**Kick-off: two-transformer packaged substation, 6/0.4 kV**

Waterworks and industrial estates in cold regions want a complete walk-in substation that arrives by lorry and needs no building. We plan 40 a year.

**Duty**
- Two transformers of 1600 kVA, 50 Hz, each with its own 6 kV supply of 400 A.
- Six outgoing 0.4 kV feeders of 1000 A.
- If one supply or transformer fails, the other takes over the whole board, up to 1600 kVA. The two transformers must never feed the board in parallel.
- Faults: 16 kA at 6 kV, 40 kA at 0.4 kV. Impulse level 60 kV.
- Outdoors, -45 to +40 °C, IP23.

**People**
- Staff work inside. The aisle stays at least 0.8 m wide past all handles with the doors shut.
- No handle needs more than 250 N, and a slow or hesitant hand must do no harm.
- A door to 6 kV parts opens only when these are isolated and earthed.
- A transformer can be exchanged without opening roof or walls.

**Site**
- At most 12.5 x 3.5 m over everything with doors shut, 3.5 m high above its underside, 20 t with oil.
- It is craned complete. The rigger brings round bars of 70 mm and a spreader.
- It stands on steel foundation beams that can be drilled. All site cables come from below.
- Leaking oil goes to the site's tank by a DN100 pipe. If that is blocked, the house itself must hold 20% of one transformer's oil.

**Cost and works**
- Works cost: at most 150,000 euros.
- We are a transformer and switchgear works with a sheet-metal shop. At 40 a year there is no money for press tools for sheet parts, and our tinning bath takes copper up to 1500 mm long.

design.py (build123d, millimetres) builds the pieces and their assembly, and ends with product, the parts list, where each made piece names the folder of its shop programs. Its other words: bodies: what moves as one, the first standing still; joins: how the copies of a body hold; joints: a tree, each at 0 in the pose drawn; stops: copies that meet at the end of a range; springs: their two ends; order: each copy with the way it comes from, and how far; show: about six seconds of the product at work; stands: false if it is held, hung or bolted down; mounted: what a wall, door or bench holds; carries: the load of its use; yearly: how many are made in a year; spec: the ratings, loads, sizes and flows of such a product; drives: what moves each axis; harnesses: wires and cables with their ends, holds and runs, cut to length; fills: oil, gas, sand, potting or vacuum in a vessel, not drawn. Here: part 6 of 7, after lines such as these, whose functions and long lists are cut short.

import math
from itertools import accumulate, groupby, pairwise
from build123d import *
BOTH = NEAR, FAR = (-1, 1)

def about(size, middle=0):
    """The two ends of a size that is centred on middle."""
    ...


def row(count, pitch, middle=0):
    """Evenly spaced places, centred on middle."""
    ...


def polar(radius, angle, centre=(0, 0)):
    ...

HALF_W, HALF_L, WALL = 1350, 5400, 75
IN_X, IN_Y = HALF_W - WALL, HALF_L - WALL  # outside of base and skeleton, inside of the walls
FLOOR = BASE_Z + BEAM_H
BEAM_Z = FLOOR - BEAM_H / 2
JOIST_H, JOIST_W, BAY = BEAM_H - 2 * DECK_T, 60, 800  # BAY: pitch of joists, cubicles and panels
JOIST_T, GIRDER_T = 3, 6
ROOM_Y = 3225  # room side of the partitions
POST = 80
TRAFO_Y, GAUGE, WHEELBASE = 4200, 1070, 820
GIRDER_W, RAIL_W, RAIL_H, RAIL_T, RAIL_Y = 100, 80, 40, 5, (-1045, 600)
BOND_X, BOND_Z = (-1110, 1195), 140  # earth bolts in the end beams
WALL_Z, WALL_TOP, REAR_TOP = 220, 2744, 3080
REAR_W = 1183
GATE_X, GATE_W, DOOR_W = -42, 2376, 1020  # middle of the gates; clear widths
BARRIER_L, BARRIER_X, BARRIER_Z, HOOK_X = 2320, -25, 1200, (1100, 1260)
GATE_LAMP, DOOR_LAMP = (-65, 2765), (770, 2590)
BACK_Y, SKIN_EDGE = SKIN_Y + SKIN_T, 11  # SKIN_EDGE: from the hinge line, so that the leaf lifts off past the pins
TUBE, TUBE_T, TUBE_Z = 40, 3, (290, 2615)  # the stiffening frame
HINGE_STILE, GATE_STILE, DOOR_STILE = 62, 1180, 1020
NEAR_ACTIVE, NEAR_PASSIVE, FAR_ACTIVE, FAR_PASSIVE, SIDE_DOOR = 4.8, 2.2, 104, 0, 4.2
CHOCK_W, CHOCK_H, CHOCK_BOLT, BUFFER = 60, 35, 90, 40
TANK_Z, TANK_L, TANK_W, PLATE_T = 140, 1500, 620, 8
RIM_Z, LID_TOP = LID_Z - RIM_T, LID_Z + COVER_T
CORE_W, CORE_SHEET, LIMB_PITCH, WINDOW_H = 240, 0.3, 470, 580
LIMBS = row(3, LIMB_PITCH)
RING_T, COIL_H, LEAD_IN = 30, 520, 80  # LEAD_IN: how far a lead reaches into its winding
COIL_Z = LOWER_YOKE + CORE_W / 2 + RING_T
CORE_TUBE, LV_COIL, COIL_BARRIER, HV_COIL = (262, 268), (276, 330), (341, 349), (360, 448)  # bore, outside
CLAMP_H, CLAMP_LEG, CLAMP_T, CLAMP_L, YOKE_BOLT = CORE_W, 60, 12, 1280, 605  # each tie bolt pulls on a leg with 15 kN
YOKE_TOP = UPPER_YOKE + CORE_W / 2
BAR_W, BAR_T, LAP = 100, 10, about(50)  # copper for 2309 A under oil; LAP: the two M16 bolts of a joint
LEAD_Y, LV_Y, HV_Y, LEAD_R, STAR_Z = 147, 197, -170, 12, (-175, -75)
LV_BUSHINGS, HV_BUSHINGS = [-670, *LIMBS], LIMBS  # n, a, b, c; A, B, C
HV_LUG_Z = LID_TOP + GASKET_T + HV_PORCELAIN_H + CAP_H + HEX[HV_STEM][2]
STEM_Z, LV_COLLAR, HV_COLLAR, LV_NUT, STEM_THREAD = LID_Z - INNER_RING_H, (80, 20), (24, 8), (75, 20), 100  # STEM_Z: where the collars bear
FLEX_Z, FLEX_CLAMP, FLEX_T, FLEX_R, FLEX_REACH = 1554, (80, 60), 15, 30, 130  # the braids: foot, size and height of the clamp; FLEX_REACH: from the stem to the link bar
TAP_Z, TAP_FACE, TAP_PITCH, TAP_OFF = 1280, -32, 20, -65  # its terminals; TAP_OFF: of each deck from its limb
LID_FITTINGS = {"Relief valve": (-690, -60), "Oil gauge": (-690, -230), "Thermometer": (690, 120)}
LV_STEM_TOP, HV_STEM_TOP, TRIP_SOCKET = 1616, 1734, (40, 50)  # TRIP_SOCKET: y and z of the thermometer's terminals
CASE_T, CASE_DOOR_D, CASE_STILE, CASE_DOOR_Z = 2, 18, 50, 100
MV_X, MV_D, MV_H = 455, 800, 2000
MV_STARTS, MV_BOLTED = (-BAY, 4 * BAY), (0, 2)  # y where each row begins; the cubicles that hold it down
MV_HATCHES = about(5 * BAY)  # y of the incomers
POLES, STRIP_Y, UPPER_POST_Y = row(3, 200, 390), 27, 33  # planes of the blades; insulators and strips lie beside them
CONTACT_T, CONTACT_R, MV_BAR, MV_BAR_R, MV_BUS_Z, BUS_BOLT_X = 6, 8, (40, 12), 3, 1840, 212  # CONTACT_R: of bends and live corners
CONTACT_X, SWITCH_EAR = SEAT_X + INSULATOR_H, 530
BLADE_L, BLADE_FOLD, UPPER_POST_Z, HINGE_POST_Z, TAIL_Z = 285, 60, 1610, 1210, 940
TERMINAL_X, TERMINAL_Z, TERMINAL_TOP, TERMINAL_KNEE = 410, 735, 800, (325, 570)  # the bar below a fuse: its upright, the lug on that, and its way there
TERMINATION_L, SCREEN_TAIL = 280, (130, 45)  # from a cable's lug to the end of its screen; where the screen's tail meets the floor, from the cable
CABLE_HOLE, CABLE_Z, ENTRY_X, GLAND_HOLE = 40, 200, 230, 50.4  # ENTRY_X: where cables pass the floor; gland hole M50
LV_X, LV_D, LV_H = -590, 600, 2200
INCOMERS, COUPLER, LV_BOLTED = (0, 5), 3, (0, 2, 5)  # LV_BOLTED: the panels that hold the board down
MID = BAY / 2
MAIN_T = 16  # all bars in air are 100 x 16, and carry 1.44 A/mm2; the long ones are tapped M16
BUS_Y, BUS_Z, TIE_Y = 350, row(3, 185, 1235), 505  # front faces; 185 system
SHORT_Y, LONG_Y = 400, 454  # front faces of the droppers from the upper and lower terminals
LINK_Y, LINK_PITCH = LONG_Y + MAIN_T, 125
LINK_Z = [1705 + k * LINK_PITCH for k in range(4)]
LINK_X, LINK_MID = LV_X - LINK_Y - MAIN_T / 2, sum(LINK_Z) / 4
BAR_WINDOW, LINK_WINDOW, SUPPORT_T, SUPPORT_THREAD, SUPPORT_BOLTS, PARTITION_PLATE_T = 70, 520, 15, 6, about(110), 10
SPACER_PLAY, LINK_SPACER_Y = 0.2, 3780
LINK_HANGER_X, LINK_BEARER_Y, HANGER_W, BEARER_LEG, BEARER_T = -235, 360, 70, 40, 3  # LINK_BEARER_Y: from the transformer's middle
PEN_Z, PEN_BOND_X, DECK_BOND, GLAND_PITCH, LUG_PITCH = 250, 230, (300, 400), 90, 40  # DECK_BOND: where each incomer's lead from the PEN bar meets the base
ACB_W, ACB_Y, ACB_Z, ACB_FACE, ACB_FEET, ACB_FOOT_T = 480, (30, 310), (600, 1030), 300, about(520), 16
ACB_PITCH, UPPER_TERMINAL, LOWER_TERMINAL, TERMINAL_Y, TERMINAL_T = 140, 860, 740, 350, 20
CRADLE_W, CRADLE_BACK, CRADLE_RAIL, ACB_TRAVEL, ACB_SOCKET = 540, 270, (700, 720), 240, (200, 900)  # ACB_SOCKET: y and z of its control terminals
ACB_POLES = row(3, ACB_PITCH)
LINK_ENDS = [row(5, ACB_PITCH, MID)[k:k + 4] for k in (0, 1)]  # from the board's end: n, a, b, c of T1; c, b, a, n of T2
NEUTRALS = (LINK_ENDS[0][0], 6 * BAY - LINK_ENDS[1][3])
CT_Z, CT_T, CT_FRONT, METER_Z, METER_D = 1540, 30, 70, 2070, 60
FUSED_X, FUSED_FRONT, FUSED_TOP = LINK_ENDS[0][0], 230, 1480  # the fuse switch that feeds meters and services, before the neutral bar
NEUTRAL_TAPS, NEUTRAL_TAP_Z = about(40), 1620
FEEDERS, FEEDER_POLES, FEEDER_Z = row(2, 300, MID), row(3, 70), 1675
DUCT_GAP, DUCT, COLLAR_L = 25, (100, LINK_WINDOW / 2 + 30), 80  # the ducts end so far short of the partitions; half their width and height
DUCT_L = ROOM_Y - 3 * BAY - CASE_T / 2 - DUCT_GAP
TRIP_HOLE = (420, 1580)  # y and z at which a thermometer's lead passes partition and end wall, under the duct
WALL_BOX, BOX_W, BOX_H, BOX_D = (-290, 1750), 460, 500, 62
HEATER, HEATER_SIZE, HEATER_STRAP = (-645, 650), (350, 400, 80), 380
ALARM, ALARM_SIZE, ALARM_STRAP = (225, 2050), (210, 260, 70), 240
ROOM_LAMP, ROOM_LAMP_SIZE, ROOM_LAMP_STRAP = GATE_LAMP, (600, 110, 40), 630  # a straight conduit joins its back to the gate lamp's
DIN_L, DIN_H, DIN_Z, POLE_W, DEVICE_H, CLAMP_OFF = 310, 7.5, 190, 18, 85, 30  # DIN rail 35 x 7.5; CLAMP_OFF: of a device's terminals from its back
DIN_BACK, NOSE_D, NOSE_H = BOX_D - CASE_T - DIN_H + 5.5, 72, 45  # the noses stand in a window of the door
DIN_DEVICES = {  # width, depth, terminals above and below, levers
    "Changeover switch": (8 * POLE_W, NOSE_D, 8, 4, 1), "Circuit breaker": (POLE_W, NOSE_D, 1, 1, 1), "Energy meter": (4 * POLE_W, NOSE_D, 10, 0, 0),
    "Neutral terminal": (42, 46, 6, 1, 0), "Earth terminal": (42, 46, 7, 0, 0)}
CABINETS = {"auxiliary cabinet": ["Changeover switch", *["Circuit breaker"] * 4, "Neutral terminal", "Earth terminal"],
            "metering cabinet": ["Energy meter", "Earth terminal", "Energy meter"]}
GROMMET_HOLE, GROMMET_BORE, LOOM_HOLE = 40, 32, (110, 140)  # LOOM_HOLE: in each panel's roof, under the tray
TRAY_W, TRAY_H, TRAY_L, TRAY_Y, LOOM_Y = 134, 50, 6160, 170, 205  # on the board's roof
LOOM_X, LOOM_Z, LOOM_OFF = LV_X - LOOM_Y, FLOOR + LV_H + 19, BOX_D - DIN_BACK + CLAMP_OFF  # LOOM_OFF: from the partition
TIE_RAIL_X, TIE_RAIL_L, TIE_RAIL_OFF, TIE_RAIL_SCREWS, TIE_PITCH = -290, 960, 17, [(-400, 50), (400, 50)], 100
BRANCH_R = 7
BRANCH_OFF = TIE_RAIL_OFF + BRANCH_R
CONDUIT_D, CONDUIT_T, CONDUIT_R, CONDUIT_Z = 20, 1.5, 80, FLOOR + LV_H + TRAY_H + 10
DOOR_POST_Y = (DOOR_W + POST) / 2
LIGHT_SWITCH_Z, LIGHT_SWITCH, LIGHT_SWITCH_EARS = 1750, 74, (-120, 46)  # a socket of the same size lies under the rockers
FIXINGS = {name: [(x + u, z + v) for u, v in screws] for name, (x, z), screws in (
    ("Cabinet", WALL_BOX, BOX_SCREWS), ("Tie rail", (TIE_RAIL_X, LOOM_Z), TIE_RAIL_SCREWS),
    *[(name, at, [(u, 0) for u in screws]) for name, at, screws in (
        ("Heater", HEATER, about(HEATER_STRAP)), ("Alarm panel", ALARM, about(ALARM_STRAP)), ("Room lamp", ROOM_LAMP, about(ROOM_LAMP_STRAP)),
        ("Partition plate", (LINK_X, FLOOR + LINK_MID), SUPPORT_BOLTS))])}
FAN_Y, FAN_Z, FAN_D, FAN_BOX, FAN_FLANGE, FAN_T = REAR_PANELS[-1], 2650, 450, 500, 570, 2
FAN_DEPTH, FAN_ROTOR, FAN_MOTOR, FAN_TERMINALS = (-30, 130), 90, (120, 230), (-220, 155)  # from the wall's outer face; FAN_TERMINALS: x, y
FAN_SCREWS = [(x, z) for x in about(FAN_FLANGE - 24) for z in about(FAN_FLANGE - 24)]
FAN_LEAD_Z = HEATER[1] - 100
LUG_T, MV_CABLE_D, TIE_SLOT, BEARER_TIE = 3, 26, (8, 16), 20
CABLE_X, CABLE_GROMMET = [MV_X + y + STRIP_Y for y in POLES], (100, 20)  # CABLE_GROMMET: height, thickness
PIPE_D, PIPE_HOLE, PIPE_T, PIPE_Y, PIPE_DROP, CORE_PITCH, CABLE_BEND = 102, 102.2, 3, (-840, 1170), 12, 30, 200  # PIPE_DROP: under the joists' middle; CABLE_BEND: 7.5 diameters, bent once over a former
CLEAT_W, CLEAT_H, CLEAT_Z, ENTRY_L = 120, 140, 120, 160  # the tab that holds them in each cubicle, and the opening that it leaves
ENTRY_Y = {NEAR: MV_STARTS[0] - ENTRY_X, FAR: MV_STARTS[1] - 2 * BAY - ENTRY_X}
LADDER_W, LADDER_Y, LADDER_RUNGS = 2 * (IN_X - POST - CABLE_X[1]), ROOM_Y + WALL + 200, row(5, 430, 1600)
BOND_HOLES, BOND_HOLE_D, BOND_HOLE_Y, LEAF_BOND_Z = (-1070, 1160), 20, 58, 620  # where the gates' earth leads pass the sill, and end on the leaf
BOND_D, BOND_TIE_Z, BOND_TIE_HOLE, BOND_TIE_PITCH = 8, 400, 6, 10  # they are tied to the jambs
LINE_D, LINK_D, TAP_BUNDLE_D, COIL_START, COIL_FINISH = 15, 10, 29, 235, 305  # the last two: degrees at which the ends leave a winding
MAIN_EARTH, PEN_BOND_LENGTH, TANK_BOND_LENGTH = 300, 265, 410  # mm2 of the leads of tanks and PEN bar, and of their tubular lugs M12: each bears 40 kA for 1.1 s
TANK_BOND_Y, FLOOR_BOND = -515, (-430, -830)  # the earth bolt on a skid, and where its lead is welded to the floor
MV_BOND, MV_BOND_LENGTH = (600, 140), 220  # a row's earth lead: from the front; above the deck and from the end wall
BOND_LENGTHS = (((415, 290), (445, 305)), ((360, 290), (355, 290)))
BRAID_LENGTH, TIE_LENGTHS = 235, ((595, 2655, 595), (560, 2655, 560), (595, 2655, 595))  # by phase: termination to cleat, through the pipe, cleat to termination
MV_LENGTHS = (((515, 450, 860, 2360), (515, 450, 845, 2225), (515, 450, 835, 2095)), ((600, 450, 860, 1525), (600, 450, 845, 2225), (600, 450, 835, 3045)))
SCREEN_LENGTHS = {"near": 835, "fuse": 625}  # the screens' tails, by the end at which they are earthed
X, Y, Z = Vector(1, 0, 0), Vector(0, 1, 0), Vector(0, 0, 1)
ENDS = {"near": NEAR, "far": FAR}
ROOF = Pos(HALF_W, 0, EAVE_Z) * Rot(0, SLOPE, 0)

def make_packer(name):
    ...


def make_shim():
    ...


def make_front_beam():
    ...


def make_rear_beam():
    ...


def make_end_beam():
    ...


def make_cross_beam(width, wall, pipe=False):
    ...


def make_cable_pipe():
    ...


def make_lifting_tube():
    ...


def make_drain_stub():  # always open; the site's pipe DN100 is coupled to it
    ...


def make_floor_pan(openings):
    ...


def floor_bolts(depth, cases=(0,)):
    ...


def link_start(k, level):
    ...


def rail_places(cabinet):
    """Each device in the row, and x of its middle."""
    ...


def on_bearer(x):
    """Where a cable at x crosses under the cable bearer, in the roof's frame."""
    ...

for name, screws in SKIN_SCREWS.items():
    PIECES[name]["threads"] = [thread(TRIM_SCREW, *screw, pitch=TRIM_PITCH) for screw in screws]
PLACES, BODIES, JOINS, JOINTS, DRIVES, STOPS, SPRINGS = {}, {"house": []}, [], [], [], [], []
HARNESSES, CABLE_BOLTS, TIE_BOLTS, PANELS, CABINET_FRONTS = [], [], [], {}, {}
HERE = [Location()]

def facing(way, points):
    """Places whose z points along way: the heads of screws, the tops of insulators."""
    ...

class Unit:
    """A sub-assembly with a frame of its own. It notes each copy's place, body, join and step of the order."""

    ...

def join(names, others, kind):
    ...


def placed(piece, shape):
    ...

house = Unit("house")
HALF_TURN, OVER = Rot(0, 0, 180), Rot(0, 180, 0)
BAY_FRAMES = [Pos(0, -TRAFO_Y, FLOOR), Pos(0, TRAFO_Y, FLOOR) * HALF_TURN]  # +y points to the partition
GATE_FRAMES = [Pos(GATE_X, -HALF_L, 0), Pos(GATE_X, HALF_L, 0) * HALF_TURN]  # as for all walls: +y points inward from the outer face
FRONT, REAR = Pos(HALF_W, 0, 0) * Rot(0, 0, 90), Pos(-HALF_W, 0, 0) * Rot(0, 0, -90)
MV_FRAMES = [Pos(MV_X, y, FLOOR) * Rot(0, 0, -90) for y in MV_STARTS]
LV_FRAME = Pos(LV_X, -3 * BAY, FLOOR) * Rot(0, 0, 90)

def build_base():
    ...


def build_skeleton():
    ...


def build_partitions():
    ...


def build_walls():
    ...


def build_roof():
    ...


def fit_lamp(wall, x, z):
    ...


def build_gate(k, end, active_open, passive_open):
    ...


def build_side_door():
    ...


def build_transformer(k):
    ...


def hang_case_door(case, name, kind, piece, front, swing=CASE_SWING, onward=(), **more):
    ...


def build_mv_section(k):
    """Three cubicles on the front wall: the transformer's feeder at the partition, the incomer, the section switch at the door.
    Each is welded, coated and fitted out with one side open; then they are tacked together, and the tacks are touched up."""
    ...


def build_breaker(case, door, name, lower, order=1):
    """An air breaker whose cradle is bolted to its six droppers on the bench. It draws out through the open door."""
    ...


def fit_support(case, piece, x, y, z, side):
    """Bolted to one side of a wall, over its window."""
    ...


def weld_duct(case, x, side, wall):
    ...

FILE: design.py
def build_lv_board():
    """Built from its far end, so that each section's bars slide in through their supports."""
    board = Unit("0.4 kV board", LV_FRAME)
    breakers = {5: ("incomer 2", [f"Incomer dropper {mark}" for mark in "ABC"], -1), COUPLER: ("coupler", [f"Coupler dropper {mark}" for mark in "ABC"]),
                0: ("incomer 1", [f"Incomer dropper {mark}" for mark in "BCD"])}
    side, fronts = board.put("LV end side", [Pos(6 * BAY, 0, 0)]), {}
    weld_duct(board, 6 * BAY, 1, side)
    fit_support(board, "Link support", 6 * BAY, LINK_Y, LINK_MID, -1)
    for n in reversed(range(6)):
        case = board.within(Pos(n * BAY, 0, 0))
        if n == 3:
            board.put("Second busbar", [Pos(0, 0, z) for z in BUS_Z], X * -2 * BAY)
        if n == 0:
            board.put("First busbar", [Pos(0, 0, z) for z in BUS_Z], X * -3 * BAY)
            board.put("PEN bar", [Pos(0, 0, PEN_Z)], X * -5 * BAY)
        duty = "incomer" if n in INCOMERS else "coupler" if n == COUPLER else "feeder"
        shell = case.put(f"LV {duty} shell", HERE, Y * (LV_D + 50), weld=side)
        if n in breakers:
            shelf = case.put("Breaker shelf", [Pos(MID, 0, ACB_Z[0])], Y * -400, weld=side)
            build_breaker(case, f"LV panel {n + 1} door", *breakers[n])
        if n in INCOMERS:
            board.put(f"Neutral bar {'AB'[n > 0]}", [Pos(NEUTRALS[n > 0], LONG_Y, PEN_Z)], X * -300)
        fronts[n] = case.put("Breaker front" if n in INCOMERS else "Feeder front", HERE, Y * -100, weld=shell)
        join(side, fronts[n], "weld")
        wall = Unit(f"LV wall {n + 1}", case.frame)
        side = wall.put("LV inner side" if n else "LV end side", HERE)
        if not n:
            weld_duct(wall, 0, -1, side)
        fit_support(wall, *(("Busbar support", 0, BUS_Y, BUS_Z[1]) if n else ("Link support", 0, LINK_Y, LINK_MID)), 1)
        case.mount(wall, X * -100)
        join(shell + fronts[n] + (shelf if n in breakers else []), side, "weld")
        PANELS[n] = {"shell": shell[0], "wall": side[0]}

    def laps(panels, y):
        return [(n * BAY + MID + x + u, y, z) for n in panels for x, z in zip(ACB_POLES, BUS_Z) for u in LAP]

    between = Z * (BUS_Z[1] - BUS_Z[0]) / 2, Y * -LV_D  # the way between the bars and out of the door
    board.screw("Bar bolt M16x35", laps(breakers, BUS_Y + MAIN_T + MAIN_T), Y, 35, *between)
    board.screw("Bar bolt M16x35", laps([COUPLER], TIE_Y - MAIN_T) + [(x + u, LONG_Y, PEN_Z) for x in NEUTRALS for u in LAP], -Y, 35, *between)
    join([panel["shell"] for panel in PANELS.values()], board.put("Cable tray", [Pos(3 * BAY, TRAY_Y, LV_H)], Z * 100), "weld")
    for n, front in fronts.items():
        case, panel, bars = board.within(Pos(n * BAY, 0, 0)), PANELS[n], [f"{'Second' if n > COUPLER else 'First'} busbar-{k}" for k in (1, 2, 3)]
        if n in INCOMERS:
            panel["meter"], = case.put("Panel meter", [Pos(MID, 0, METER_Z)], Y * -100, snap=front)
            panel["bolts"] = case.screw("Bolt M8x12", [(FUSED_X + u, LONG_Y - LUG_T, NEUTRAL_TAP_Z) for u in NEUTRAL_TAPS], -Y)
            panel["fuses"], = case.put("Fuse switch", [Pos(FUSED_X, 0, 0)], Z * 35, Y * -500)
            join([panel["fuses"]] * 3, bars, "snap")
            case.put("Grommet", [Pos(*LOOM_HOLE, LV_H)], Z * 100)
        elif n not in breakers:
            for feeder in case.put("Feeder breaker", [Pos(x, 0, 0) for x in FEEDERS], Z * 35, Y * -450):
                join([feeder] * 3, bars, "clamp")
    return board, fronts


def hang_panel_doors(fronts):
    for n, front in sorted(fronts.items()):
        name, piece = f"LV panel {n + 1}", "Breaker door" if n in (*INCOMERS, COUPLER) else "Feeder door"
        hang_case_door(house.within(LV_FRAME * Pos(n * BAY, 0, 0)), name, "LV", piece, front, onward=[X * (MID - n * BAY)])
    for name, (frame, front) in CABINET_FRONTS.items():
        hang_case_door(house.within(frame), name, "Cabinet", f"{name.capitalize()} door", front)


def fit_link_bars(k, end):
    outer = end * (ROOM_Y + WALL + PARTITION_PLATE_T)
    house.put("Partition plate", [Pos(LINK_X, outer, FLOOR + LINK_MID) * Rot(0, 0, -90 * end)], Y * end * 2200)
    house.screw("Trim screw", [(LINK_X + x, outer, FLOOR + LINK_MID) for x in SUPPORT_BOLTS], Y * end)
    house.put("Duct collar", [Pos(LINK_X, end * (ROOM_Y - COLLAR_L / 2), FLOOR + LINK_MID) * Rot(0, 0, 90)], X * 400, Z * 1500, glue=[f"Duct half-{3 - 2 * k}"])  # fire sealant
    hanger = house.within(BAY_FRAMES[k]).put("Link hanger", [Pos(-end * LINK_HANGER_X, 0, 0)], Y * -120, Z * -400, Y * -2000, glue=[f"Link bearer-{k + 1}"])
    for level, z in enumerate(LINK_Z):  # the rearmost bushing takes the lowest bar
        piece, spot = f"Link bar {'ABCDEFGH'[4 * k + level]}", Pos(0, 0, FLOOR + z) * Rot(180 * k, 0, 0)
        if level:
            bar = house.put(piece, [spot], Y * end * 3900)
        else:
            link = Unit(f"T{k + 1} link")
            bar = link.put(piece, [spot])
            spacer = link.put("Link spacer", [Pos(LINK_X, end * LINK_SPACER_Y, FLOOR + LINK_MID) * Rot(0, 0, 90)], Y * end * -2000)
            house.mount(link, Y * end * 3900)
        join(bar, spacer, "glue")
        if link_start(k, level) > LINK_HANGER_X:
            join(bar, hanger, "glue")
    house.screw("Bar bolt M16x35", [(LV_X - LONG_Y, end * (3 * BAY - y) + u, FLOOR + z) for y, z in zip(LINK_ENDS[k], LINK_Z) for u in LAP], X, 200, Z * -200, X * 500)


def ring(unit, stud, size, at, out, axis, **more):
    return {"on": stud, "by": f"ring M{size}", "at": unit.point(*at), "out": unit.way(out), "row": unit.way(axis), **more}


def terminals(unit, device, at, out, pitch=4, along=X):
    return {"on": device, "by": "ferrule", "at": unit.point(*at), "out": unit.way(out), "row": unit.way(along), "pitch": pitch}


class Loom:
    """A harness that the fitter bends by hand along its way."""

    def __init__(self, name, radius=10, **more):
        self.ends, self.holds, self.runs, self.wires, self.radius = {}, {}, [], [], radius
        HARNESSES.append({"name": name, "ends": self.ends, "holds": self.holds, "runs": self.runs, "wires": self.wires, **more})

    def hold(self, name, unit, at, along, **how):
        """A tie, an adhesive clip or, with neither, a breakout."""
        self.holds[name] = {"at": unit.point(*at), "along": unit.way(along.normalized()), **how}

    def clip(self, name, unit, at, along, on):
        self.hold(name, unit, at, along, by="glue", on=on)

    def cut_length(self, first, way, last, radius):
        """Round the bends, without the terminals."""
        named = self.ends | self.holds
        points = [Vector(p) for p in (named[first]["at"], *way, named[last]["at"])]
        legs = [b - a for a, b in pairwise(points)]
        turns = [math.radians(a.get_angle(b)) for a, b in pairwise(legs)]
        terminals = sum(TERMINAL_L[self.ends[end]["by"].split()[0]] for end in (first, last) if end in self.ends)
        return round(sum(leg.length for leg in legs) - radius * sum(2 * math.tan(turn / 2) - turn for turn in turns) - terminals)

    def run(self, unit, *via, **how):
        """Ends and holds by name, with the points between them."""
        laid, way = [via[0]], []
        for stop in via[1:]:
            if isinstance(stop, str):
                laid, way = [*laid, self.cut_length(laid[-1], way, stop, CONDUIT_BENDS.get(how.get("cover"), self.radius)), *way, stop], []
            else:
                way.append(unit.point(*stop))
        self.runs.append({"via": laid, "dressed": True, **how})

    def wire(self, net, pins, size, amps):
        """From pin to pin, in a chain."""
        self.wires += [[net, a, b, size, amps] for a, b in zip(pins, pins[1:])]


PHASES, NEUTRAL, EARTH = ("brown", "black", "grey"), "blue", "green-yellow"
TRUNK, DROP, BRANCH = CONDUIT_BENDS = {"grey conduit 25": 77, "grey conduit 23": 70, "grey conduit 10": 32}
TERMINAL_L = {"ferrule": 5, "weld": 5, "ring": 11}


def partition(end):
    """Its face in the switchroom is y = 0."""
    return house.within(Pos(0, end * ROOM_Y, 0) * Rot(0, 0, 90 - 90 * end))


def build_cabinet(loom, name, end):
    """Built and fitted out on the bench. The loom comes in through the roof and fans out to the upper terminals."""
    box = Unit(name, partition(end).frame * Pos(end * WALL_BOX[0] - BOX_W / 2, -BOX_D, WALL_BOX[1] - BOX_H / 2))
    case = box.put("Cabinet case", HERE)
    rail = box.put("DIN rail", [Pos(BOX_W / 2, BOX_D - CASE_T, DIN_Z)], Y * -200, weld=case)
    CABINET_FRONTS[name] = box.frame, box.put("Cabinet front", HERE, Y * -100, weld=case)
    y, top, fan = BOX_D - LOOM_OFF, DIN_Z + DEVICE_H / 2, f"{name} fan"
    box.put("Grommet", [Pos(BOX_W / 2, y, BOX_H)], Z * 100)
    loom.hold(fan, box, (BOX_W / 2, y, top + 150), Z)
    devices = {}
    for piece, x in rail_places(name):
        width, _, ways, *_ = DIN_DEVICES[piece]
        device, = box.put(piece, [Pos(x, DIN_BACK, DIN_Z)], Y * -200, snap=rail)
        devices[device] = x
        loom.ends[device] = terminals(box, device, (x, y, top), Z, width / ways)
        loom.run(box, fan, (x, y, top + 80), device, cover="ties")
    house.mount(box, Y * end * -400)
    partition(end).screw("Trim screw", [(end * x, -CASE_T, z) for x, z in FIXINGS["Cabinet"]], -Y, 300)
    return box, devices


def wire_auxiliary_cabinet(box, devices):
    """From the changeover switch to the lower terminals of the four breakers and the neutral block."""
    links, y, foot = Loom("Auxiliary cabinet links", after="Earth terminal-1"), BOX_D - LOOM_OFF, DIN_Z - DEVICE_H / 2
    switch, *fed, _ = devices
    links.hold("fan", box, (devices[fed[0]] - 30, y, foot - 80), X)
    for device in (switch, *fed):
        links.ends[device] = terminals(box, device, (devices[device], y, foot), -Z, POLE_W)
        links.run(box, "fan", (devices[device], y, foot - 80), device)
    for pin, (net, colour, amps, loads) in enumerate((("L1", PHASES[0], 5.6, fed[:1]), ("L2", PHASES[1], 5.6, fed[1:2]), ("L3", PHASES[2], 1.4, fed[2:4]), ("N", NEUTRAL, 5.6, fed[4:])), 1):
        links.wires += [[net, f"{switch}.{pin}", f"{load}.1", f"2.5 mm2 {colour}", amps] for load in loads]


def wire_incomer(loom, k):
    """The fuse switch feeds the analyser, the energy meter and one side of the changeover switch; each current transformer drives both meters in series, and is earthed at S2."""
    case, panel, s = house.within(LV_FRAME * Pos(INCOMERS[k] * BAY, 0, 0)), PANELS[INCOMERS[k]], f"S{k + 1}"
    z, comb, side, (x, y) = CT_Z + CT_T / 2, 340, 10, LOOM_HOLE
    fuses, analyser, meter = panel["fuses"], panel["meter"], f"Energy meter-{k + 1}"
    sensors = [f"Current transformer-{3 * (1 - k) + n}" for n in (1, 2, 3)]
    loom.ends[fuses] = terminals(case, fuses, (FUSED_X, FUSED_FRONT + 35, FUSED_TOP), Z, 14)
    loom.ends[analyser] = terminals(case, analyser, (MID, METER_D, METER_Z), Y, 7.5)
    for name, at, along in (("L2", (MID - 40, comb, z), X), ("L1", (MID - ACB_PITCH - 40, comb, z), X), ("taps", (FUSED_X, LONG_Y - 70, z), Y),
                            ("sensors", (FUSED_X, comb - 50, z), Y), ("fuses", (FUSED_X, FUSED_FRONT - 10, z), Y), ("analyser", (x, y, METER_Z - 20), Z),
                            ("roof", (x, y, LV_H - 50), Z), ("tray", (x + 380, LOOM_Y, LOOM_Z - FLOOR), X)):
        loom.hold(f"{s} {name}", case, at, along)
    for n, height in enumerate((1730, 1830)):
        loom.clip(f"{s} wall {n + 1}", case, (side, y, height), Z, panel["wall"])
    for sensor, pole, breakout in zip(sensors, ACB_POLES, ("L1", "L2", "L2")):
        loom.ends[sensor] = terminals(case, sensor, (MID + pole, LONG_Y + MAIN_T / 2 - CT_FRONT, z), -Y, 10)
        loom.run(case, sensor, (MID + pole, comb, z), f"{s} {breakout}", cover="ties")
    for net, bolt, u in zip(("N", "PE"), panel["bolts"], NEUTRAL_TAPS):
        loom.ends[f"{s} {net}"] = ring(case, bolt, 8, (FUSED_X + u, LONG_Y, NEUTRAL_TAP_Z), -Z, -Y)
        loom.run(case, f"{s} {net}", (FUSED_X + u, LONG_Y - 5, z), f"{s} taps")
    loom.run(case, f"{s} taps", f"{s} sensors", cover="ties")
    loom.run(case, fuses, (FUSED_X, FUSED_FRONT + 35, z), f"{s} fuses", cover="ties")
    loom.run(case, analyser, (MID, y + 30, METER_Z), (x + 90, y, METER_Z), f"{s} analyser", cover="ties")
    loom.run(case, f"{s} L2", f"{s} L1", (FUSED_X, comb, z), f"{s} sensors", f"{s} fuses", (FUSED_X, y, z), (side, y, 1665), f"{s} wall 1", f"{s} wall 2",
             (side, y, 1890), (x, y, 1990), f"{s} analyser", f"{s} roof", cover="grey spiral")
    loom.run(case, f"{s} roof", (x, y, LV_H + 110), (x + 160, y + 30, LV_H + 110), (x + 300, LOOM_Y, LOOM_Z - FLOOR + 20), f"{s} tray", cover=DROP)
    for n, (sensor, colour) in enumerate(zip(sensors, PHASES), 1):
        size = f"2.5 mm2 {colour}"
        loom.wire(f"{s} L{n}", [f"{fuses}.{n}", f"{analyser}.{n}", f"{meter}.{n}"], size, 0.1)
        loom.wire(f"{s} L{n}", [f"{fuses}.{n}", f"Changeover switch-1.{4 * k + n}"], size, 5.6)
        loom.wire(f"{s} I{n}a", [f"{sensor}.1", f"{analyser}.{3 + 2 * n}"], size, 4.6)
        loom.wire(f"{s} I{n}b", [f"{analyser}.{4 + 2 * n}", f"{meter}.{3 + 2 * n}"], size, 4.6)
        loom.wire("PE", [f"{meter}.{4 + 2 * n}", f"{sensor}.2"], size, 4.6)
    loom.wire("PE", [f"{s} PE.1", *[f"{sensor}.2" for sensor in sensors]], f"2.5 mm2 {EARTH}", 0)
    loom.wire(f"{s} N", [f"{s} N.1", f"{analyser}.4", f"{meter}.4"], f"2.5 mm2 {NEUTRAL}", 0.1)
    loom.wire(f"{s} N", [f"{s} N.1", f"Changeover switch-1.{4 * k + 4}"], f"2.5 mm2 {NEUTRAL}", 5.6)
    loom.wire("PE", [f"{s} PE.1", f"Earth terminal-{k + 1}.1"], f"2.5 mm2 {EARTH}", 0)


def fit_partition(loom, k, end):
    """Cabinet, heater and lamp, and at the near end the alarm panel; the loom reaches them along the tie rail."""
    wall, name, s = partition(end), list(CABINETS)[k], f"P{k + 1}"
    rail, = wall.put("Tie rail", [Pos(end * TIE_RAIL_X, 0, LOOM_Z)], Y * -100)
    wall.screw("Trim screw", [(end * x, -CASE_T, z) for x, z in FIXINGS["Tie rail"]], -Y)
    cabinet = build_cabinet(loom, name, end)
    units = {}
    for piece, (x, z), size in (("Heater", HEATER, HEATER_SIZE), ("Alarm panel", ALARM, ALARM_SIZE))[:2 - k]:
        units[piece], = wall.put(piece, [Pos(end * x, 0, z)], Y * -300)
        wall.screw("Trim screw", [(end * u, -3, v) for u, v in FIXINGS[piece]], -Y, 250)
        loom.ends[units[piece]] = terminals(wall, units[piece], (end * x, -BRANCH_OFF, z + size[1] / 2), Z)
    lamp, = wall.put("Room lamp", [Pos(end * ROOM_LAMP[0], 0, ROOM_LAMP[1])], Y * -300)
    wall.screw("Trim screw", [(end * u, -3, v) for u, v in FIXINGS["Room lamp"]], -Y, 120)

    def at(x, off=LOOM_OFF, z=LOOM_Z):
        return end * x, -off, z

    loom.ends[lamp] = terminals(wall, lamp, at(ROOM_LAMP[0], BRANCH_OFF, ROOM_LAMP[1] - ROOM_LAMP_SIZE[1] / 2), -Z)
    for n, off in ((-2, LOOM_OFF), (1, BRANCH_OFF), (4, BRANCH_OFF))[:3 - k]:
        loom.hold(f"{s} tie {n + 5}", wall, at(TIE_RAIL_X + n * TIE_PITCH, off), X, tie=rail)
    loom.hold(f"{s} heater", wall, at(HEATER[0] - 55), X)
    loom.hold(f"{s} cabinet", wall, at(WALL_BOX[0] - 120), X)
    clips = [f"{s} clip {n}" for n in (1, 2, 3, 4)]
    for clip, z in zip(clips, row(4, -430, 1650)):
        loom.clip(clip, wall, at(HEATER[0], BRANCH_R, z), Z, f"Rear partition panel-{k + 1}")
    loom.run(wall, f"S{k + 1} tray", at(LOOM_X), f"{s} heater", cover=TRUNK, **{"in": "Cable tray-1"})
    loom.run(wall, f"{s} heater", f"{s} tie 3", f"{s} cabinet", cover=TRUNK)
    loom.run(wall, f"{s} cabinet", at(WALL_BOX[0]), f"{name} fan", cover=DROP)
    loom.run(wall, f"{s} heater", at(HEATER[0], z=LOOM_Z - 35), at(HEATER[0], BRANCH_R, 2360), *clips, at(HEATER[0], BRANCH_R, 960), at(HEATER[0], BRANCH_OFF, 900), units["Heater"], cover=BRANCH)
    if end == NEAR:
        loom.hold(f"{s} lamp", wall, at(ROOM_LAMP[0] - 60, BRANCH_OFF), X)
        loom.run(wall, f"{s} cabinet", f"{s} tie 6", f"{s} lamp", f"{s} tie 9", at(ALARM[0], BRANCH_OFF), units["Alarm panel"], cover=BRANCH)
        loom.run(wall, f"{s} lamp", at(ROOM_LAMP[0], BRANCH_OFF), lamp, cover=BRANCH)
        wire_auxiliary_cabinet(*cabinet)
    else:
        loom.run(wall, f"{s} cabinet", f"{s} tie 6", at(ROOM_LAMP[0], BRANCH_OFF), lamp, cover=BRANCH)


def fit_light_switch(loom):
    x, post = IN_X - POST - CONDUIT_D / 2, house.within(FRONT * Pos(DOOR_POST_Y, WALL + POST, LIGHT_SWITCH_Z) * HALF_TURN)
    house.put("Switch conduit", [Pos(x, DOOR_POST_Y, CONDUIT_Z)], X * -20, Z * 1500, weld=["Door post-2"])
    switch, = post.put("Light switch", HERE, Y * -100, X * 300)
    post.screw("Jamb screw", [(0, -3, z) for z in LIGHT_SWITCH_EARS], -Y, 100, X * 300)
    loom.ends[switch] = terminals(post, switch, (0, -CONDUIT_D / 2, LIGHT_SWITCH / 2), Z)
    loom.hold("aisle", house, (LOOM_X, DOOR_POST_Y - 60, LOOM_Z), Y)
    bend = [(u, DOOR_POST_Y, z) for u, z in (polar(CONDUIT_R + 1, angle, (x - CONDUIT_R, CONDUIT_Z - CONDUIT_R)) for angle in (75, 45, 15))]
    loom.run(house, "aisle", (LOOM_X + 20, DOOR_POST_Y, CONDUIT_Z), *bend, switch, **{"in": "Switch conduit-1"})
    loom.run(house, "S1 tray", "aisle", "S2 tray", cover=TRUNK, **{"in": "Cable tray-1"})


def fit_services():
    loom = Loom("Service loom", after="Light switch-1")
    for k, end in enumerate(BOTH):
        house.put("Lamp conduit", facing(Y * end, [(GATE_LAMP[0], end * (ROOM_Y + 25), GATE_LAMP[1])]), Y * end * 2300, glue=[f"Rear partition panel-{k + 1}"])  # fire sealant
        wire_incomer(loom, k)
        fit_partition(loom, k, end)
    fit_light_switch(loom)
    circuits = (("climate 1", "Circuit breaker-1.1", "Heater-1", 2.5, 5.6), ("climate 2", "Circuit breaker-2.1", "Heater-2", 2.5, 5.6),
                ("lighting", "Circuit breaker-3.1", "Light switch-1", 1.5, 1.3), ("alarm", "Circuit breaker-4.1", "Alarm panel-1", 1.5, 0.1),
                ("lamps", "Light switch-1.4", "Room lamp-1", 1.5, 0.5), ("lamps", "Light switch-1.4", "Room lamp-2", 1.5, 0.5))
    for n, (net, source, load, mm2, amps) in enumerate(circuits, 1):
        loom.wire(f"L {net}", [source, f"{load}.1"], f"{mm2} mm2 {PHASES[0]}", amps)
        loom.wire("N", [f"Neutral terminal-1.{n}", f"{load}.2"], f"{mm2} mm2 {NEUTRAL}", amps)
        loom.wire("PE", [f"Earth terminal-1.{n + 1}", f"{load}.3"], f"{mm2} mm2 {EARTH}", 0)


def branch_lead(name, net, source, load, amps=0.3, **more):
    lead = Loom(name, **more)
    lead.ends |= {"source": source, "load": load}
    for pin, (core, colour, current) in enumerate(((net, PHASES[0], amps), ("N", NEUTRAL, amps), ("PE", EARTH, 0)), 1):
        lead.wire(core, [f"source.{pin}", f"load.{pin}"], f"1.5 mm2 {colour}", current)
    return lead


def wire_gate_lamp(k, end, lamp):
    """It loops on from the room's lamp, through the conduit."""
    x, z = GATE_LAMP
    lead = branch_lead(f"Gate lamp {k + 1}", "L lamps", terminals(house, f"Room lamp-{k + 1}", (x, end * ROOM_Y, z), Y * end), terminals(house, lamp, (x, end * HALF_L, z), Y * -end))
    lead.run(house, "source", "load", **{"in": f"Lamp conduit-{k + 1}"})


def wire_door_lamp(front, lamp):
    """From the switch's second gang up the wall, and through it."""
    (x, z), flat, off = DOOR_LAMP, WALL + 4, WALL + POST + 20
    lead = branch_lead("Door lamp", "L door lamp", terminals(front, "Light switch-1", (DOOR_POST_Y + LIGHT_SWITCH / 2, off, LIGHT_SWITCH_Z), X, along=Z), terminals(front, lamp, (x, 0, z), Y))
    for name, height in (("lower clip", LIGHT_SWITCH_Z + 250), ("upper clip", z - 200)):
        lead.clip(name, front, (x - 100, flat, height), Z, "Front panel E-1")
    lead.run(front, "source", (x - 100, off, LIGHT_SWITCH_Z), (x - 100, flat, LIGHT_SWITCH_Z + 150), "lower clip", "upper clip",
             (x - 100, flat, z - 150), (x, WALL + 50, z), "load", cover="grey sleeve")

def fit_fan(k, name, end):
    """Its lead loops on from the heater's terminals, ahead of that thermostat: through the partition, round the post, along the rear wall and up."""
    wall, fan = house.within(REAR * Pos(-end * FAN_Y, 0, FAN_Z)), f"{name} fan"
    case, rotor = wall.put_pair("Fan case", "Fan rotor", Location(), fan, Y * -300)
    screws = wall.screw("Trim screw", [(x, -FAN_T, z) for x, z in FAN_SCREWS], -Y)
    wall.joint(fan, "hinge", (0, FAN_MOTOR[0], 0), Y)
    DRIVES.append({"joint": fan, "by": [case, rotor], "rated": 1.1, "peak": 2, "speed": 8400, "brake": False})  # 160 W at 1400 rpm
    socket = terminals(wall, case, (*FAN_TERMINALS, -FAN_BOX / 2), -Z)
    lead = branch_lead(f"Fan {k + 1}", f"L climate {k + 1}", terminals(house, f"Heater-{k + 1}", (HEATER[0], end * ROOM_Y, FAN_LEAD_Z), Y * end), socket, 1.2, after=screws[-1])
    (x, y, top), rear, face = socket["at"], BRANCH_R - IN_X, ROOM_Y + WALL + BRANCH_R

    def low(u, v):
        return u, end * v, FAN_LEAD_Z

    across, level, rising = ([f"{way} {n + 1}" for n in range(count)] for way, count in (("partition", 2), ("wall", 4), ("rise", 4)))
    for clip, u in zip(across, (250, 450)):
        lead.clip(clip, house, low(HEATER[0] - u, face), X, f"Rear partition panel-{k + 1}")
    first, last = face + 290, abs(y) - 200
    for clip, v in zip(level, row(4, (last - first) / 3, (first + last) / 2)):
        lead.clip(clip, house, low(rear, v), Y, f"Fan panel-{2 - k}" if v > FAN_Y - REAR_W / 2 else f"Rear panel-{7 - 6 * k}")
    for clip, z in zip(rising, row(4, 440, 1440)):
        lead.clip(clip, house, (rear, y, z), Z, f"Fan panel-{2 - k}")
    post = [low(rear + POST + 15, face), low(rear + POST + 15, face + POST + 15), low(rear, face + POST + 15)]
    lead.run(house, "source", low(HEATER[0], face + 35), low(HEATER[0] - 180, face), *across, *post, *level, (rear, y, FAN_LEAD_Z), *rising, (rear, y, top - 220), (x, y, top - 100), "load", cover=BRANCH)


def earth_lead(name, first, second, length, mm2, *points, **more):
    HARNESSES.append({"name": f"Earth lead of the {name}", "ends": {"base": first, "part": second}, "runs": [["base", length, *points, "part"]],
                      "wires": [["PE", "base.1", "part.1", f"{mm2} mm2 flex {EARTH}", 0]], **more})


def wire_side_door(leaf):
    on_post, on_leaf = (IN_X - POST / 2, POST / 2 - DOOR_POST_Y, LEAF_BOND_Z), (HINGE_STILE, BACK_Y + TUBE, LEAF_BOND_Z)
    low, = house.screw("Bolt M6x12", [Vector(on_post) + Y * LUG_T], Y)
    high, = leaf.screw("Bolt M6x12", [Vector(on_leaf) + Y * LUG_T], Y)
    earth_lead("side door", ring(house, low, 6, on_post, -Z, Y), ring(leaf, high, 6, on_leaf, -Z, Y), 300, 6, house.point(*(Vector(on_post) + (30, 40, -130))))


def wire_pen_bar():
    """Each star point has a lead of its own to the base."""
    for k, n in enumerate(INCOMERS):
        case = house.within(LV_FRAME * Pos(n * BAY, 0, 0))
        bolt, = case.screw("Bar bolt M12x20", [(PEN_BOND_X, LINK_Y - LUG_T, PEN_Z)], -Y, LV_D)
        earth_lead(f"star point {k + 1}", welded(case, "Rear deck-1", (*DECK_BOND, 0), Z), ring(case, bolt, 12, (PEN_BOND_X, LINK_Y, PEN_Z), -Z, -Y, mm2=MAIN_EARTH),
                   PEN_BOND_LENGTH, MAIN_EARTH, after=bolt)


def wire_trip_lead(k, end, bay, after):
    """From the thermometer's contact along the partition, through it and under the duct, to the shunt release of the transformer's air breaker."""
    lead, wall, inward = Loom(f"Trip lead {k + 1}", after=after), house.within(LV_FRAME * Pos(6 * BAY * k, 0, 0)), -end
    (x, y), (depth, height), z = LID_FITTINGS["Thermometer"], TRIP_HOLE, LID_TOP + TRIP_SOCKET[1]
    lead.ends["contact"] = terminals(bay, f"Thermometer-{k + 1}", (x, y + TRIP_SOCKET[0], z), Y)
    lead.ends["release"] = terminals(wall, f"Breaker cradle-{3 - 2 * k}", (inward * (MID - CRADLE_W / 2), *ACB_SOCKET), X * end, along=Y)
    lead.clip("cover", bay, (x, TANK_W / 2 + 20, LID_TOP + BRANCH_R), Y, f"Tank cover-{k + 1}")
    start, level, edge = LV_X + end * x, RAIL_T + LID_TOP + BRANCH_R, end * (TRAFO_Y - 3 * BAY - TANK_W / 2)  # from here on, in the frame of the board's end wall
    face, inside = end * (ROOM_Y + WALL + BRANCH_R - 3 * BAY), inward * (CASE_T / 2 + BRANCH_R)
    first = max(start + 60, LV_X - CABLE_X[0] + 330)
    across = row(3, (depth - 260 - first) / 2, (depth - 260 + first) / 2) if end == NEAR else [first]
    for n, v in enumerate(across, 1):
        lead.clip(f"partition {n}", wall, (face, v, level), Y, f"{'Front' if v < LV_X else 'Rear'} partition panel-{k + 1}")
    on_partition, under = list(lead.holds)[1:], LINK_MID - DUCT[1] - CASE_T / 2 - BRANCH_R
    for n, u in enumerate(about(-400, DUCT_L / 2), 1):
        lead.clip(f"duct {n}", wall, (end * u, depth, under), X, f"Duct half-{3 - 2 * k}")
    for n, w in enumerate((height - 200, ACB_SOCKET[1] + 150), 1):
        lead.clip(f"wall {n}", wall, (inside, depth, w), Z, f"LV end side-{2 - k}")
    lead.run(wall, "contact", (edge + end * 110, start, RAIL_T + z), (edge + end * 30, start, level), "cover",
             (face + end * 400, start, level), (face + end * 100, first - 100, level), (face, first - 60, level), *on_partition,
             (face, depth - 210, level), (face + end * 60, depth - 100, height), (face + end * 60, depth, height), (end * (DUCT_L - 100), depth, height), "duct 1", "duct 2",
             (end * 80, depth, height), (inward * 45, depth, height), (inside, depth, height - 150), "wall 1", "wall 2",
             (inside, depth, ACB_SOCKET[1]), (inside, *ACB_SOCKET), "release", cover=BRANCH)
    for pin, (net, colour) in enumerate(((f"S{k + 1} trip supply", PHASES[0]), (f"S{k + 1} trip", PHASES[1])), 1):
        lead.wire(net, [f"contact.{pin}", f"release.{pin}"], f"1.5 mm2 {colour}", 0.1)


def earth_mv_section(k, after):
    """Each row has a lead of its own, from its end wall at the entrance to the deck."""
    wall, out = house.within(MV_FRAMES[k] * Pos(3 * BAY * k, MV_BOND[0], 0)), BOTH[k]
    earth_lead(f"6 kV section {k + 1}", welded(wall, "Front deck-1", (out * MV_BOND[1], 0, 0), Z),
               welded(wall, f"MV end side-{k + 1}", (out * CASE_T / 2, 0, MV_BOND[1]), X * out), MV_BOND_LENGTH, 50, after=after)


def wire_gate_leaf(k, leaf, side):
    """A sleeved, flexible lead from the base to the leaf's hinge stile. It passes the sill, and is tied to the jamb. side: 0 left, 1 right."""
    wall, x, hole = house.within(GATE_FRAMES[k]), BOND_X[side] + BOTH[k] * GATE_X, BOND_HOLES[side]
    on_leaf, (below, above) = ((1 - 2 * side) * HINGE_STILE, BACK_Y + TUBE, LEAF_BOND_Z), BOND_LENGTHS[k][side]
    low, = wall.screw("Bolt M8x12", [(x, WALL - LUG_T, BOND_Z)], -Y)
    high, = leaf.screw("Bolt M6x12", [Vector(on_leaf) + Y * LUG_T], Y)
    out, loop = (X, []) if hole > x + 50 else (-X, [wall.point(hole - 70, BOND_HOLE_Y, BOND_Z + 25)])
    HARNESSES.append({
        "name": f"Earth lead of the {leaf.name}",
        "ends": {"base": ring(wall, low, 8, (x, WALL, BOND_Z), out, -Y), "leaf": {**ring(leaf, high, 6, on_leaf, -Z, Y), "fitted_in_place": True}},
        "holds": {"jamb": {"tie": leaf.jamb, "at": wall.point(BOTH[side] * (GATE_W - BOND_D) / 2, BOND_HOLE_Y, BOND_TIE_Z), "along": [0, 0, 1]}},
        "runs": [{"via": ["base", below, *loop, *[wall.point(hole, BOND_HOLE_Y, z) for z in (WALL_Z, FLOOR)], "jamb", above, "leaf"], "cover": "grey sleeve"}],
        "wires": [["PE", "base.1", "leaf.1", f"16 mm2 flex {EARTH}", 0]]})


def welded(unit, piece, at, out, **more):
    return {"on": piece, "by": "weld", "at": unit.point(*at), "out": unit.way(Vector(out).normalized()), **more}


def paper_lead(part, name, first, second, mm2, cores):
    """Stranded copper in crepe paper, welded on before the tanking. cores: the net and the amperes of each lead."""
    lead = Loom(f"{part.name} {name}", round(3.7 * math.sqrt(mm2)), after=f"@{part.name} cover")
    lead.ends |= {"first": first, "second": second}
    for pin, (net, amps) in enumerate(cores, 1):
        lead.wire(net, [f"first.{pin}", f"second.{pin}"], f"{mm2} mm2 brown", amps)
    return lead


def wire_phase(part, k, windings, plates, stem, switch):
    """Dyn11: a winding's start goes to its bushing, its finish to the next one's start, and the six taps at its middle to the switch."""
    edge, top, phase, then = -LIMB_PITCH / 2, COIL_Z + COIL_H, "ABC"[k], (k + 1) % 3

    def beside(n, angle, z, off=85):
        return (*polar(HV_COIL[1] / 2 + off, angle, (LIMBS[n], 0)), z)

    def end(n, angle, z, rise=0):
        return welded(part, windings[n], beside(n, angle, z, 0), (*polar(1, angle), rise))

    (x, y, z), over, collar = beside(k, COIL_START, top - 45, 72), TAP_Z + 30, STEM_Z - HV_COLLAR[1]
    lead = paper_lead(part, f"line lead {phase}", end(k, COIL_START, z), welded(part, stem, (HV_BUSHINGS[k], HV_Y, collar), (0, y - HV_Y, over - collar)), 95, [(f"L{k + 1}", 154)])
    lead.hold("band", part, (x, edge - LINE_D / 2, top + RING_T / 2), Z, by="tape", on=plates[1])
    lead.run(part, "first", (x, y, z), "band", (x, y, over), (HV_BUSHINGS[k], y, over), "second")

    finish, start = (k, COIL_FINISH, COIL_Z + 80), (then, COIL_START, top - 90)
    link, back = paper_lead(part, f"delta link {phase}", end(*finish), end(*start, -1), 35, [(f"L{then + 1}", 89)]), []
    if not then:  # the long link goes back along the lower plate
        along = (edge - LINK_D / 2, COIL_Z - RING_T / 2)
        for name, x in (("right band", LIMBS[2]), ("middle band", LIMBS[1]), ("left band", LIMBS[0])):
            link.hold(name, part, (x, *along), X, by="tape", on=plates[0])
        back = [(beside(*finish)[0], *along), *link.holds, (beside(*start)[0], *along), (beside(*start)[0], along[0], COIL_Z + 60)]
    low, band, high, bow = (beside(then, COIL_START, start[2] - below, off) for below, off in ((250, LINK_D / 2), (200, LINK_D / 2), (120, LINK_D / 2), (30, 30)))
    link.hold("coil band", part, band, Z, by="tape", on=windings[then])
    link.run(part, "first", beside(*finish), *back, low, "coil band", high, bow, "second")

    x, y, middle, across = LIMBS[k] + TAP_OFF, edge - TAP_BUNDLE_D / 2, top - COIL_H / 2, part.way(X)
    taps = paper_lead(part, f"tap leads {phase}", welded(part, windings[k], beside(k, 270, middle, 0), (0, -1, 1), row=across, pitch=12),
                      welded(part, switch, (x, TAP_FACE, TAP_Z), -Y, row=across, pitch=TAP_PITCH), 35, [(f"{phase}{tap}", 89 * (tap in (3, 4))) for tap in range(1, 7)])
    taps.hold("band", part, (LIMBS[k], y, top + RING_T / 2), Z, by="tape", on=plates[1])
    taps.run(part, "first", (LIMBS[k], y - 20, middle + 50), (LIMBS[k], y, top - 40), "band", (LIMBS[k], y, top + 70), (x, y, TAP_Z - 110), (x, y, TAP_Z), "second")


def earth_core(part, yoke, clamp):
    x, (near, far) = LIMB_PITCH / 4, (42, (CORE_W + CLAMP_LEG) / 2)
    lead = paper_lead(part, "core earth", welded(part, yoke, (x, near, YOKE_TOP), Z), welded(part, clamp, (x, far, YOKE_TOP), Z), 35, [("PE", 0)])
    lead.run(part, "first", (x, near, YOKE_TOP + 80), (x, far, YOKE_TOP + 80), "second")


def mv_cable(name, phase, lugs, case, shell, holds, way, **more):
    """A single-core cable with a heat-shrink termination at each end: jacket and screen are cut back under a stress-control tube, and the core runs straight on to its lug.
    The screen is earthed at the first end alone, on the floor of that cubicle, so that no current circulates in it."""
    net, ends, runs, wires = f"L{phase + 1}", dict(lugs), [], []
    for side, lug in lugs.items():
        cut = Vector(lug["at"]) + Vector(lug["out"]) * TERMINATION_L + Vector(lug["row"]) * LINE_D / 2
        ends[f"{side} screen"] = {"by": "strip", "at": house.point(*cut), "along": lug["out"]}
        runs.append({"via": [f"{side} screen", TERMINATION_L - TERMINAL_L["ring"], side], "cover": "red shrink"})
        wires.append([net, f"{side} screen.1", f"{side}.1", "95 mm2 black", 154])
    first, last = (f"{side} screen" for side in lugs)
    x, y, z = (case.frame.inverse() * Pos(ends[first]["at"])).position + SCREEN_TAIL
    ends["earth"] = welded(case, shell, (x, y, CASE_T), Z)
    runs += [[first, *way, last], [first, SCREEN_LENGTHS[next(iter(lugs))], case.point(x - 50, y, z + 30), "earth"]]
    wires.append(["PE", f"{first}.2", "earth.1", f"25 mm2 flex {EARTH}", 0])
    cable = {"kind": "1x95 screened 6/10 kV cable", "d": MV_CABLE_D, "from": first, "to": last, "cores": [[net, "1", "1", "black", 154], ["PE", "2", "2", "screen 25 mm2", 0]]}
    HARNESSES.append({"name": name, "ends": ends, "holds": holds, "runs": runs, "wires": wires, "cables": [cable], **more})


def wire_transformer(k, end):
    """Three single-core cables from the fuses through the partition, up the ladder, along under the roof and down to the bushings."""
    cubicle, bay = house.within(MV_FRAMES[k] * Pos(2 * BAY * (1 - k), 0, 0)), house.within(BAY_FRAMES[k] * Pos(0, 0, RAIL_T))
    rise = end * (LADDER_Y + MV_CABLE_D / 2)
    for n, (pole, x, bushing, lengths) in enumerate(zip(POLES, CABLE_X, HV_BUSHINGS, MV_LENGTHS[k])):
        top, drop = house.within(ROOF).point(*(on_bearer(x) + Y * end * TRAFO_Y)), HV_Y - TERMINATION_L - 220 - 70 * n
        holds = {f"rung{m}": {"tie": f"Cable ladder-{k + 1}", "at": [x, rise, z], "along": [0, 0, 1]} for m, z in enumerate(LADDER_RUNGS)}
        climb = [item for name in holds for item in (LADDER_RUNGS[1] - LADDER_RUNGS[0], name)][1:]
        holds["grommet"] = {"by": f"Cable grommet-{k + 1}", "at": [x, end * (ROOM_Y - CABLE_GROMMET[1] / 2), FLOOR + CABLE_Z], "along": [0, 1, 0]}
        holds["bearer"] = {"tie": f"Cable bearer-{k + 1}", "at": top, "along": [0, 1, 0]}
        lugs = {"fuse": {**ring(cubicle, CABLE_BOLTS[3 * k + n], 12, (TERMINAL_X + MV_BAR[1] / 2, pole + STRIP_Y, TERMINAL_Z), -Z, X), "fitted_in_place": True},
                "bushing": {**ring(bay, f"HV bushing-{3 * k + n + 1}", 12, (bushing, HV_Y, HV_LUG_Z), -Y, Z), "after": f"@transformer {k + 1}"}}
        way = [lengths[0], "grommet", lengths[1], *climb, lengths[2], "bearer", lengths[3], [x, end * (TRAFO_Y - drop), round(top[2] - 250)], bay.point(bushing, drop, HV_LUG_Z + 150)]
        mv_cable(f"6 kV cable T{k + 1} L{n + 1}", n, lugs, cubicle, f"MV feeder shell-{k + 1}", holds, way, after="Ridge flashing far-1")


def wire_section_tie():
    """Either supply can feed the other section's transformer: three cables from switch to switch, under the floor of the entrance."""
    cases = dict(zip(ENDS, (house.within(MV_FRAMES[0]), house.within(MV_FRAMES[1] * Pos(2 * BAY, 0, 0)))))
    for n, (pole, x, lengths) in enumerate(zip(POLES, row(3, CORE_PITCH, CABLE_X[1]), TIE_LENGTHS)):
        tail = (CONTACT_X + CONTACT_T, pole + STRIP_Y, TAIL_Z)
        bends = [[x, *(round(v) for v in polar(CABLE_BEND, angle, (ENTRY_Y[end] - end * CABLE_BEND, BEAM_Z - PIPE_DROP + CABLE_BEND)))]
                 for end, angle in ((NEAR, 225), (NEAR, 270), (FAR, 270), (FAR, 315))]
        lugs = {name: {**ring(case, TIE_BOLTS[3 * k + n], 12, tail, -Z, X), "fitted_in_place": True} for k, (name, case) in enumerate(cases.items())}
        holds = {f"{name} cleat": {"tie": f"MV section shell {name}-1", "at": [x, ENTRY_Y[end], FLOOR + CLEAT_Z], "along": [0, 0, 1]} for name, end in ENDS.items()}
        way = [lengths[0], "near cleat", lengths[1], *bends, "far cleat", lengths[2]]
        mv_cable(f"6 kV tie L{n + 1}", n, lugs, cases["near"], "MV section shell near-1", holds, way, after="@6 kV section 2")


def move_in_equipment():
    board, fronts = build_lv_board()
    house.mount(board, X * 100, Z * 3000)
    house.within(LV_FRAME).screw("Floor bolt", [(x, y, CASE_T) for x, y in floor_bolts(LV_D, LV_BOLTED)], Z, 150, Y * -LV_D)
    for k, frame in enumerate(MV_FRAMES):
        house.mount(build_mv_section(k), X * -150, Z * 3000)
        bolts = house.within(frame).screw("Floor bolt", [(x, y, CASE_T) for x, y in floor_bolts(MV_D, MV_BOLTED)], Z, 30)
        earth_mv_section(k, bolts[-1])
        fit_link_bars(k, BOTH[k])
    wire_section_tie()
    wire_pen_bar()
    fit_services()
    hang_panel_doors(fronts)


def roll_in_transformer(k, end):
    bay = house.within(BAY_FRAMES[k] * Pos(0, 0, RAIL_T))
    bay.mount(build_transformer(k), Y * -2200)
    links = list(zip("ABCD", sorted(LV_BUSHINGS, reverse=k == 1), LINK_Z))
    for mark, x, _ in links:
        bay.put(f"Flexible link {mark}", [Pos(x, LV_Y, 0)], Z * 190, Y * -1800)
    bay.screw("Bar bolt M16x35", [(x + u, LV_Y + FLEX_REACH - FLEX_T, z - RAIL_T) for _, x, z in links for u in LAP], -Y, 60, Z * 100, Y * -1800)
    bay.put("Wheel stop", [Pos(x, -WHEELBASE / 2, 0) * HALF_TURN for x in about(GAUGE + RAIL_W - 2 * RAIL_T - CHOCK_W)], Y * -1000)
    for side in BOTH:
        bay.screw("Bolt M12x30", [(side * (GAUGE + RAIL_W) / 2, -WHEELBASE / 2 - CHOCK_BOLT, CHOCK_H / 2)], X * side, 60, Z * 100, Y * -1000)
    on_skid = Vector(-GAUGE / 2, TANK_BOND_Y, TANK_Z)
    bolt, = bay.screw("Bar bolt M12x20", [on_skid + Z * LUG_T], Z, 60, Y * -1200)
    earth_lead(f"tank {k + 1}", welded(bay, f"Bay floor-{k + 1}", (*FLOOR_BOND, -RAIL_T), Z), ring(bay, bolt, 12, on_skid, -Y, Z, mm2=MAIN_EARTH), TANK_BOND_LENGTH, MAIN_EARTH, after=bolt)
    wire_transformer(k, end)
    wire_trip_lead(k, end, bay, bolt)
    barrier = bay.put("Barrier", [Pos(-end * BARRIER_X, TRAFO_Y - IN_Y + POST, BARRIER_Z - RAIL_T)], Z * 100, Y * -400)
    join(barrier * 2, [f"Barrier hook-{2 * k + n}" for n in (1, 2)], "rests")


def hang_doors(leaves):
    for k, frame in enumerate(GATE_FRAMES):
        wire_gate_lamp(k, BOTH[k], fit_lamp(house.within(frame), (GATE_LAMP[0] - GATE_X) * (1 - 2 * k), GATE_LAMP[1]))
        house.within(frame).put("Gate seal", HERE, Y * -300, glue=[f"Jamb-{k + 1}"])
    front = house.within(FRONT)
    wire_door_lamp(front, fit_lamp(front, *DOOR_LAMP))
    front.put("Door seal", HERE, Y * -300, glue=["Jamb-3"])
    front.put("Name board", [Pos(4680, 0, 2295)], Y * -300, glue=["Front panel F-1"])
    for n, leaf in enumerate(leaves):
        if n < 4:
            wire_gate_leaf(n // 2, leaf, 1 - n % 2)
        else:
            wire_side_door(leaf)
        house.mount(leaf, Z * 55, leaf.outward * 400)
        if leaf.turn:
            house.steps[-1]["turn"] = leaf.turn


build_base()
build_skeleton()
LEAVES = build_gate(0, "near", NEAR_ACTIVE, NEAR_PASSIVE) + build_gate(1, "far", FAR_ACTIVE, FAR_PASSIVE) + build_side_door()
build_partitions()
move_in_equipment()
build_walls()
build_roof()
fit_fan(0, "near", NEAR)
fit_fan(1, "far", FAR)
roll_in_transformer(0, NEAR)
roll_in_transformer(1, FAR)
hang_doors(LEAVES)

if __name__ == "__main__":
    assembly = Compound(children=[
        *placed("Rear beam", make_rear_beam()),  # Rear beam
        *placed("Lifting tube", make_lifting_tube()),  # Lifting tube
        *placed("Drain stub", make_drain_stub()),  # Drain stub
        *placed("Joist", make_cross_beam(JOIST_W, JOIST_T)),  # Joist
        *placed("Pipe joist", make_cross_beam(JOIST_W, JOIST_T, pipe=True)),  # Pipe joist
        *placed("Cable pipe", make_cable_pipe()),  # Cable pipe
        *placed("Girder", make_cross_beam(GIRDER_W, GIRDER_T)),  # Girder
        *placed("Front beam", make_front_beam()),  # Front beam
        *placed("End beam", make_end_beam()),  # End beam
        *placed("Corner packer", make_packer("Corner packer")),  # Corner packer
        *placed("Shim", make_shim()),  # Shim
        *placed("Flat packer", make_packer("Flat packer")),  # Flat packer
        *placed("Black packer", make_packer("Black packer")),  # Black packer
        *placed("Square packer", make_packer("Square packer")),  # Square packer
        *placed("Small packer", make_packer("Small packer")),  # Small packer
        *placed("Rear packer", make_packer("Rear packer")),  # Rear packer
        *placed("Front floor pan", make_floor_pan(MV_HATCHES)),  # Front floor pan
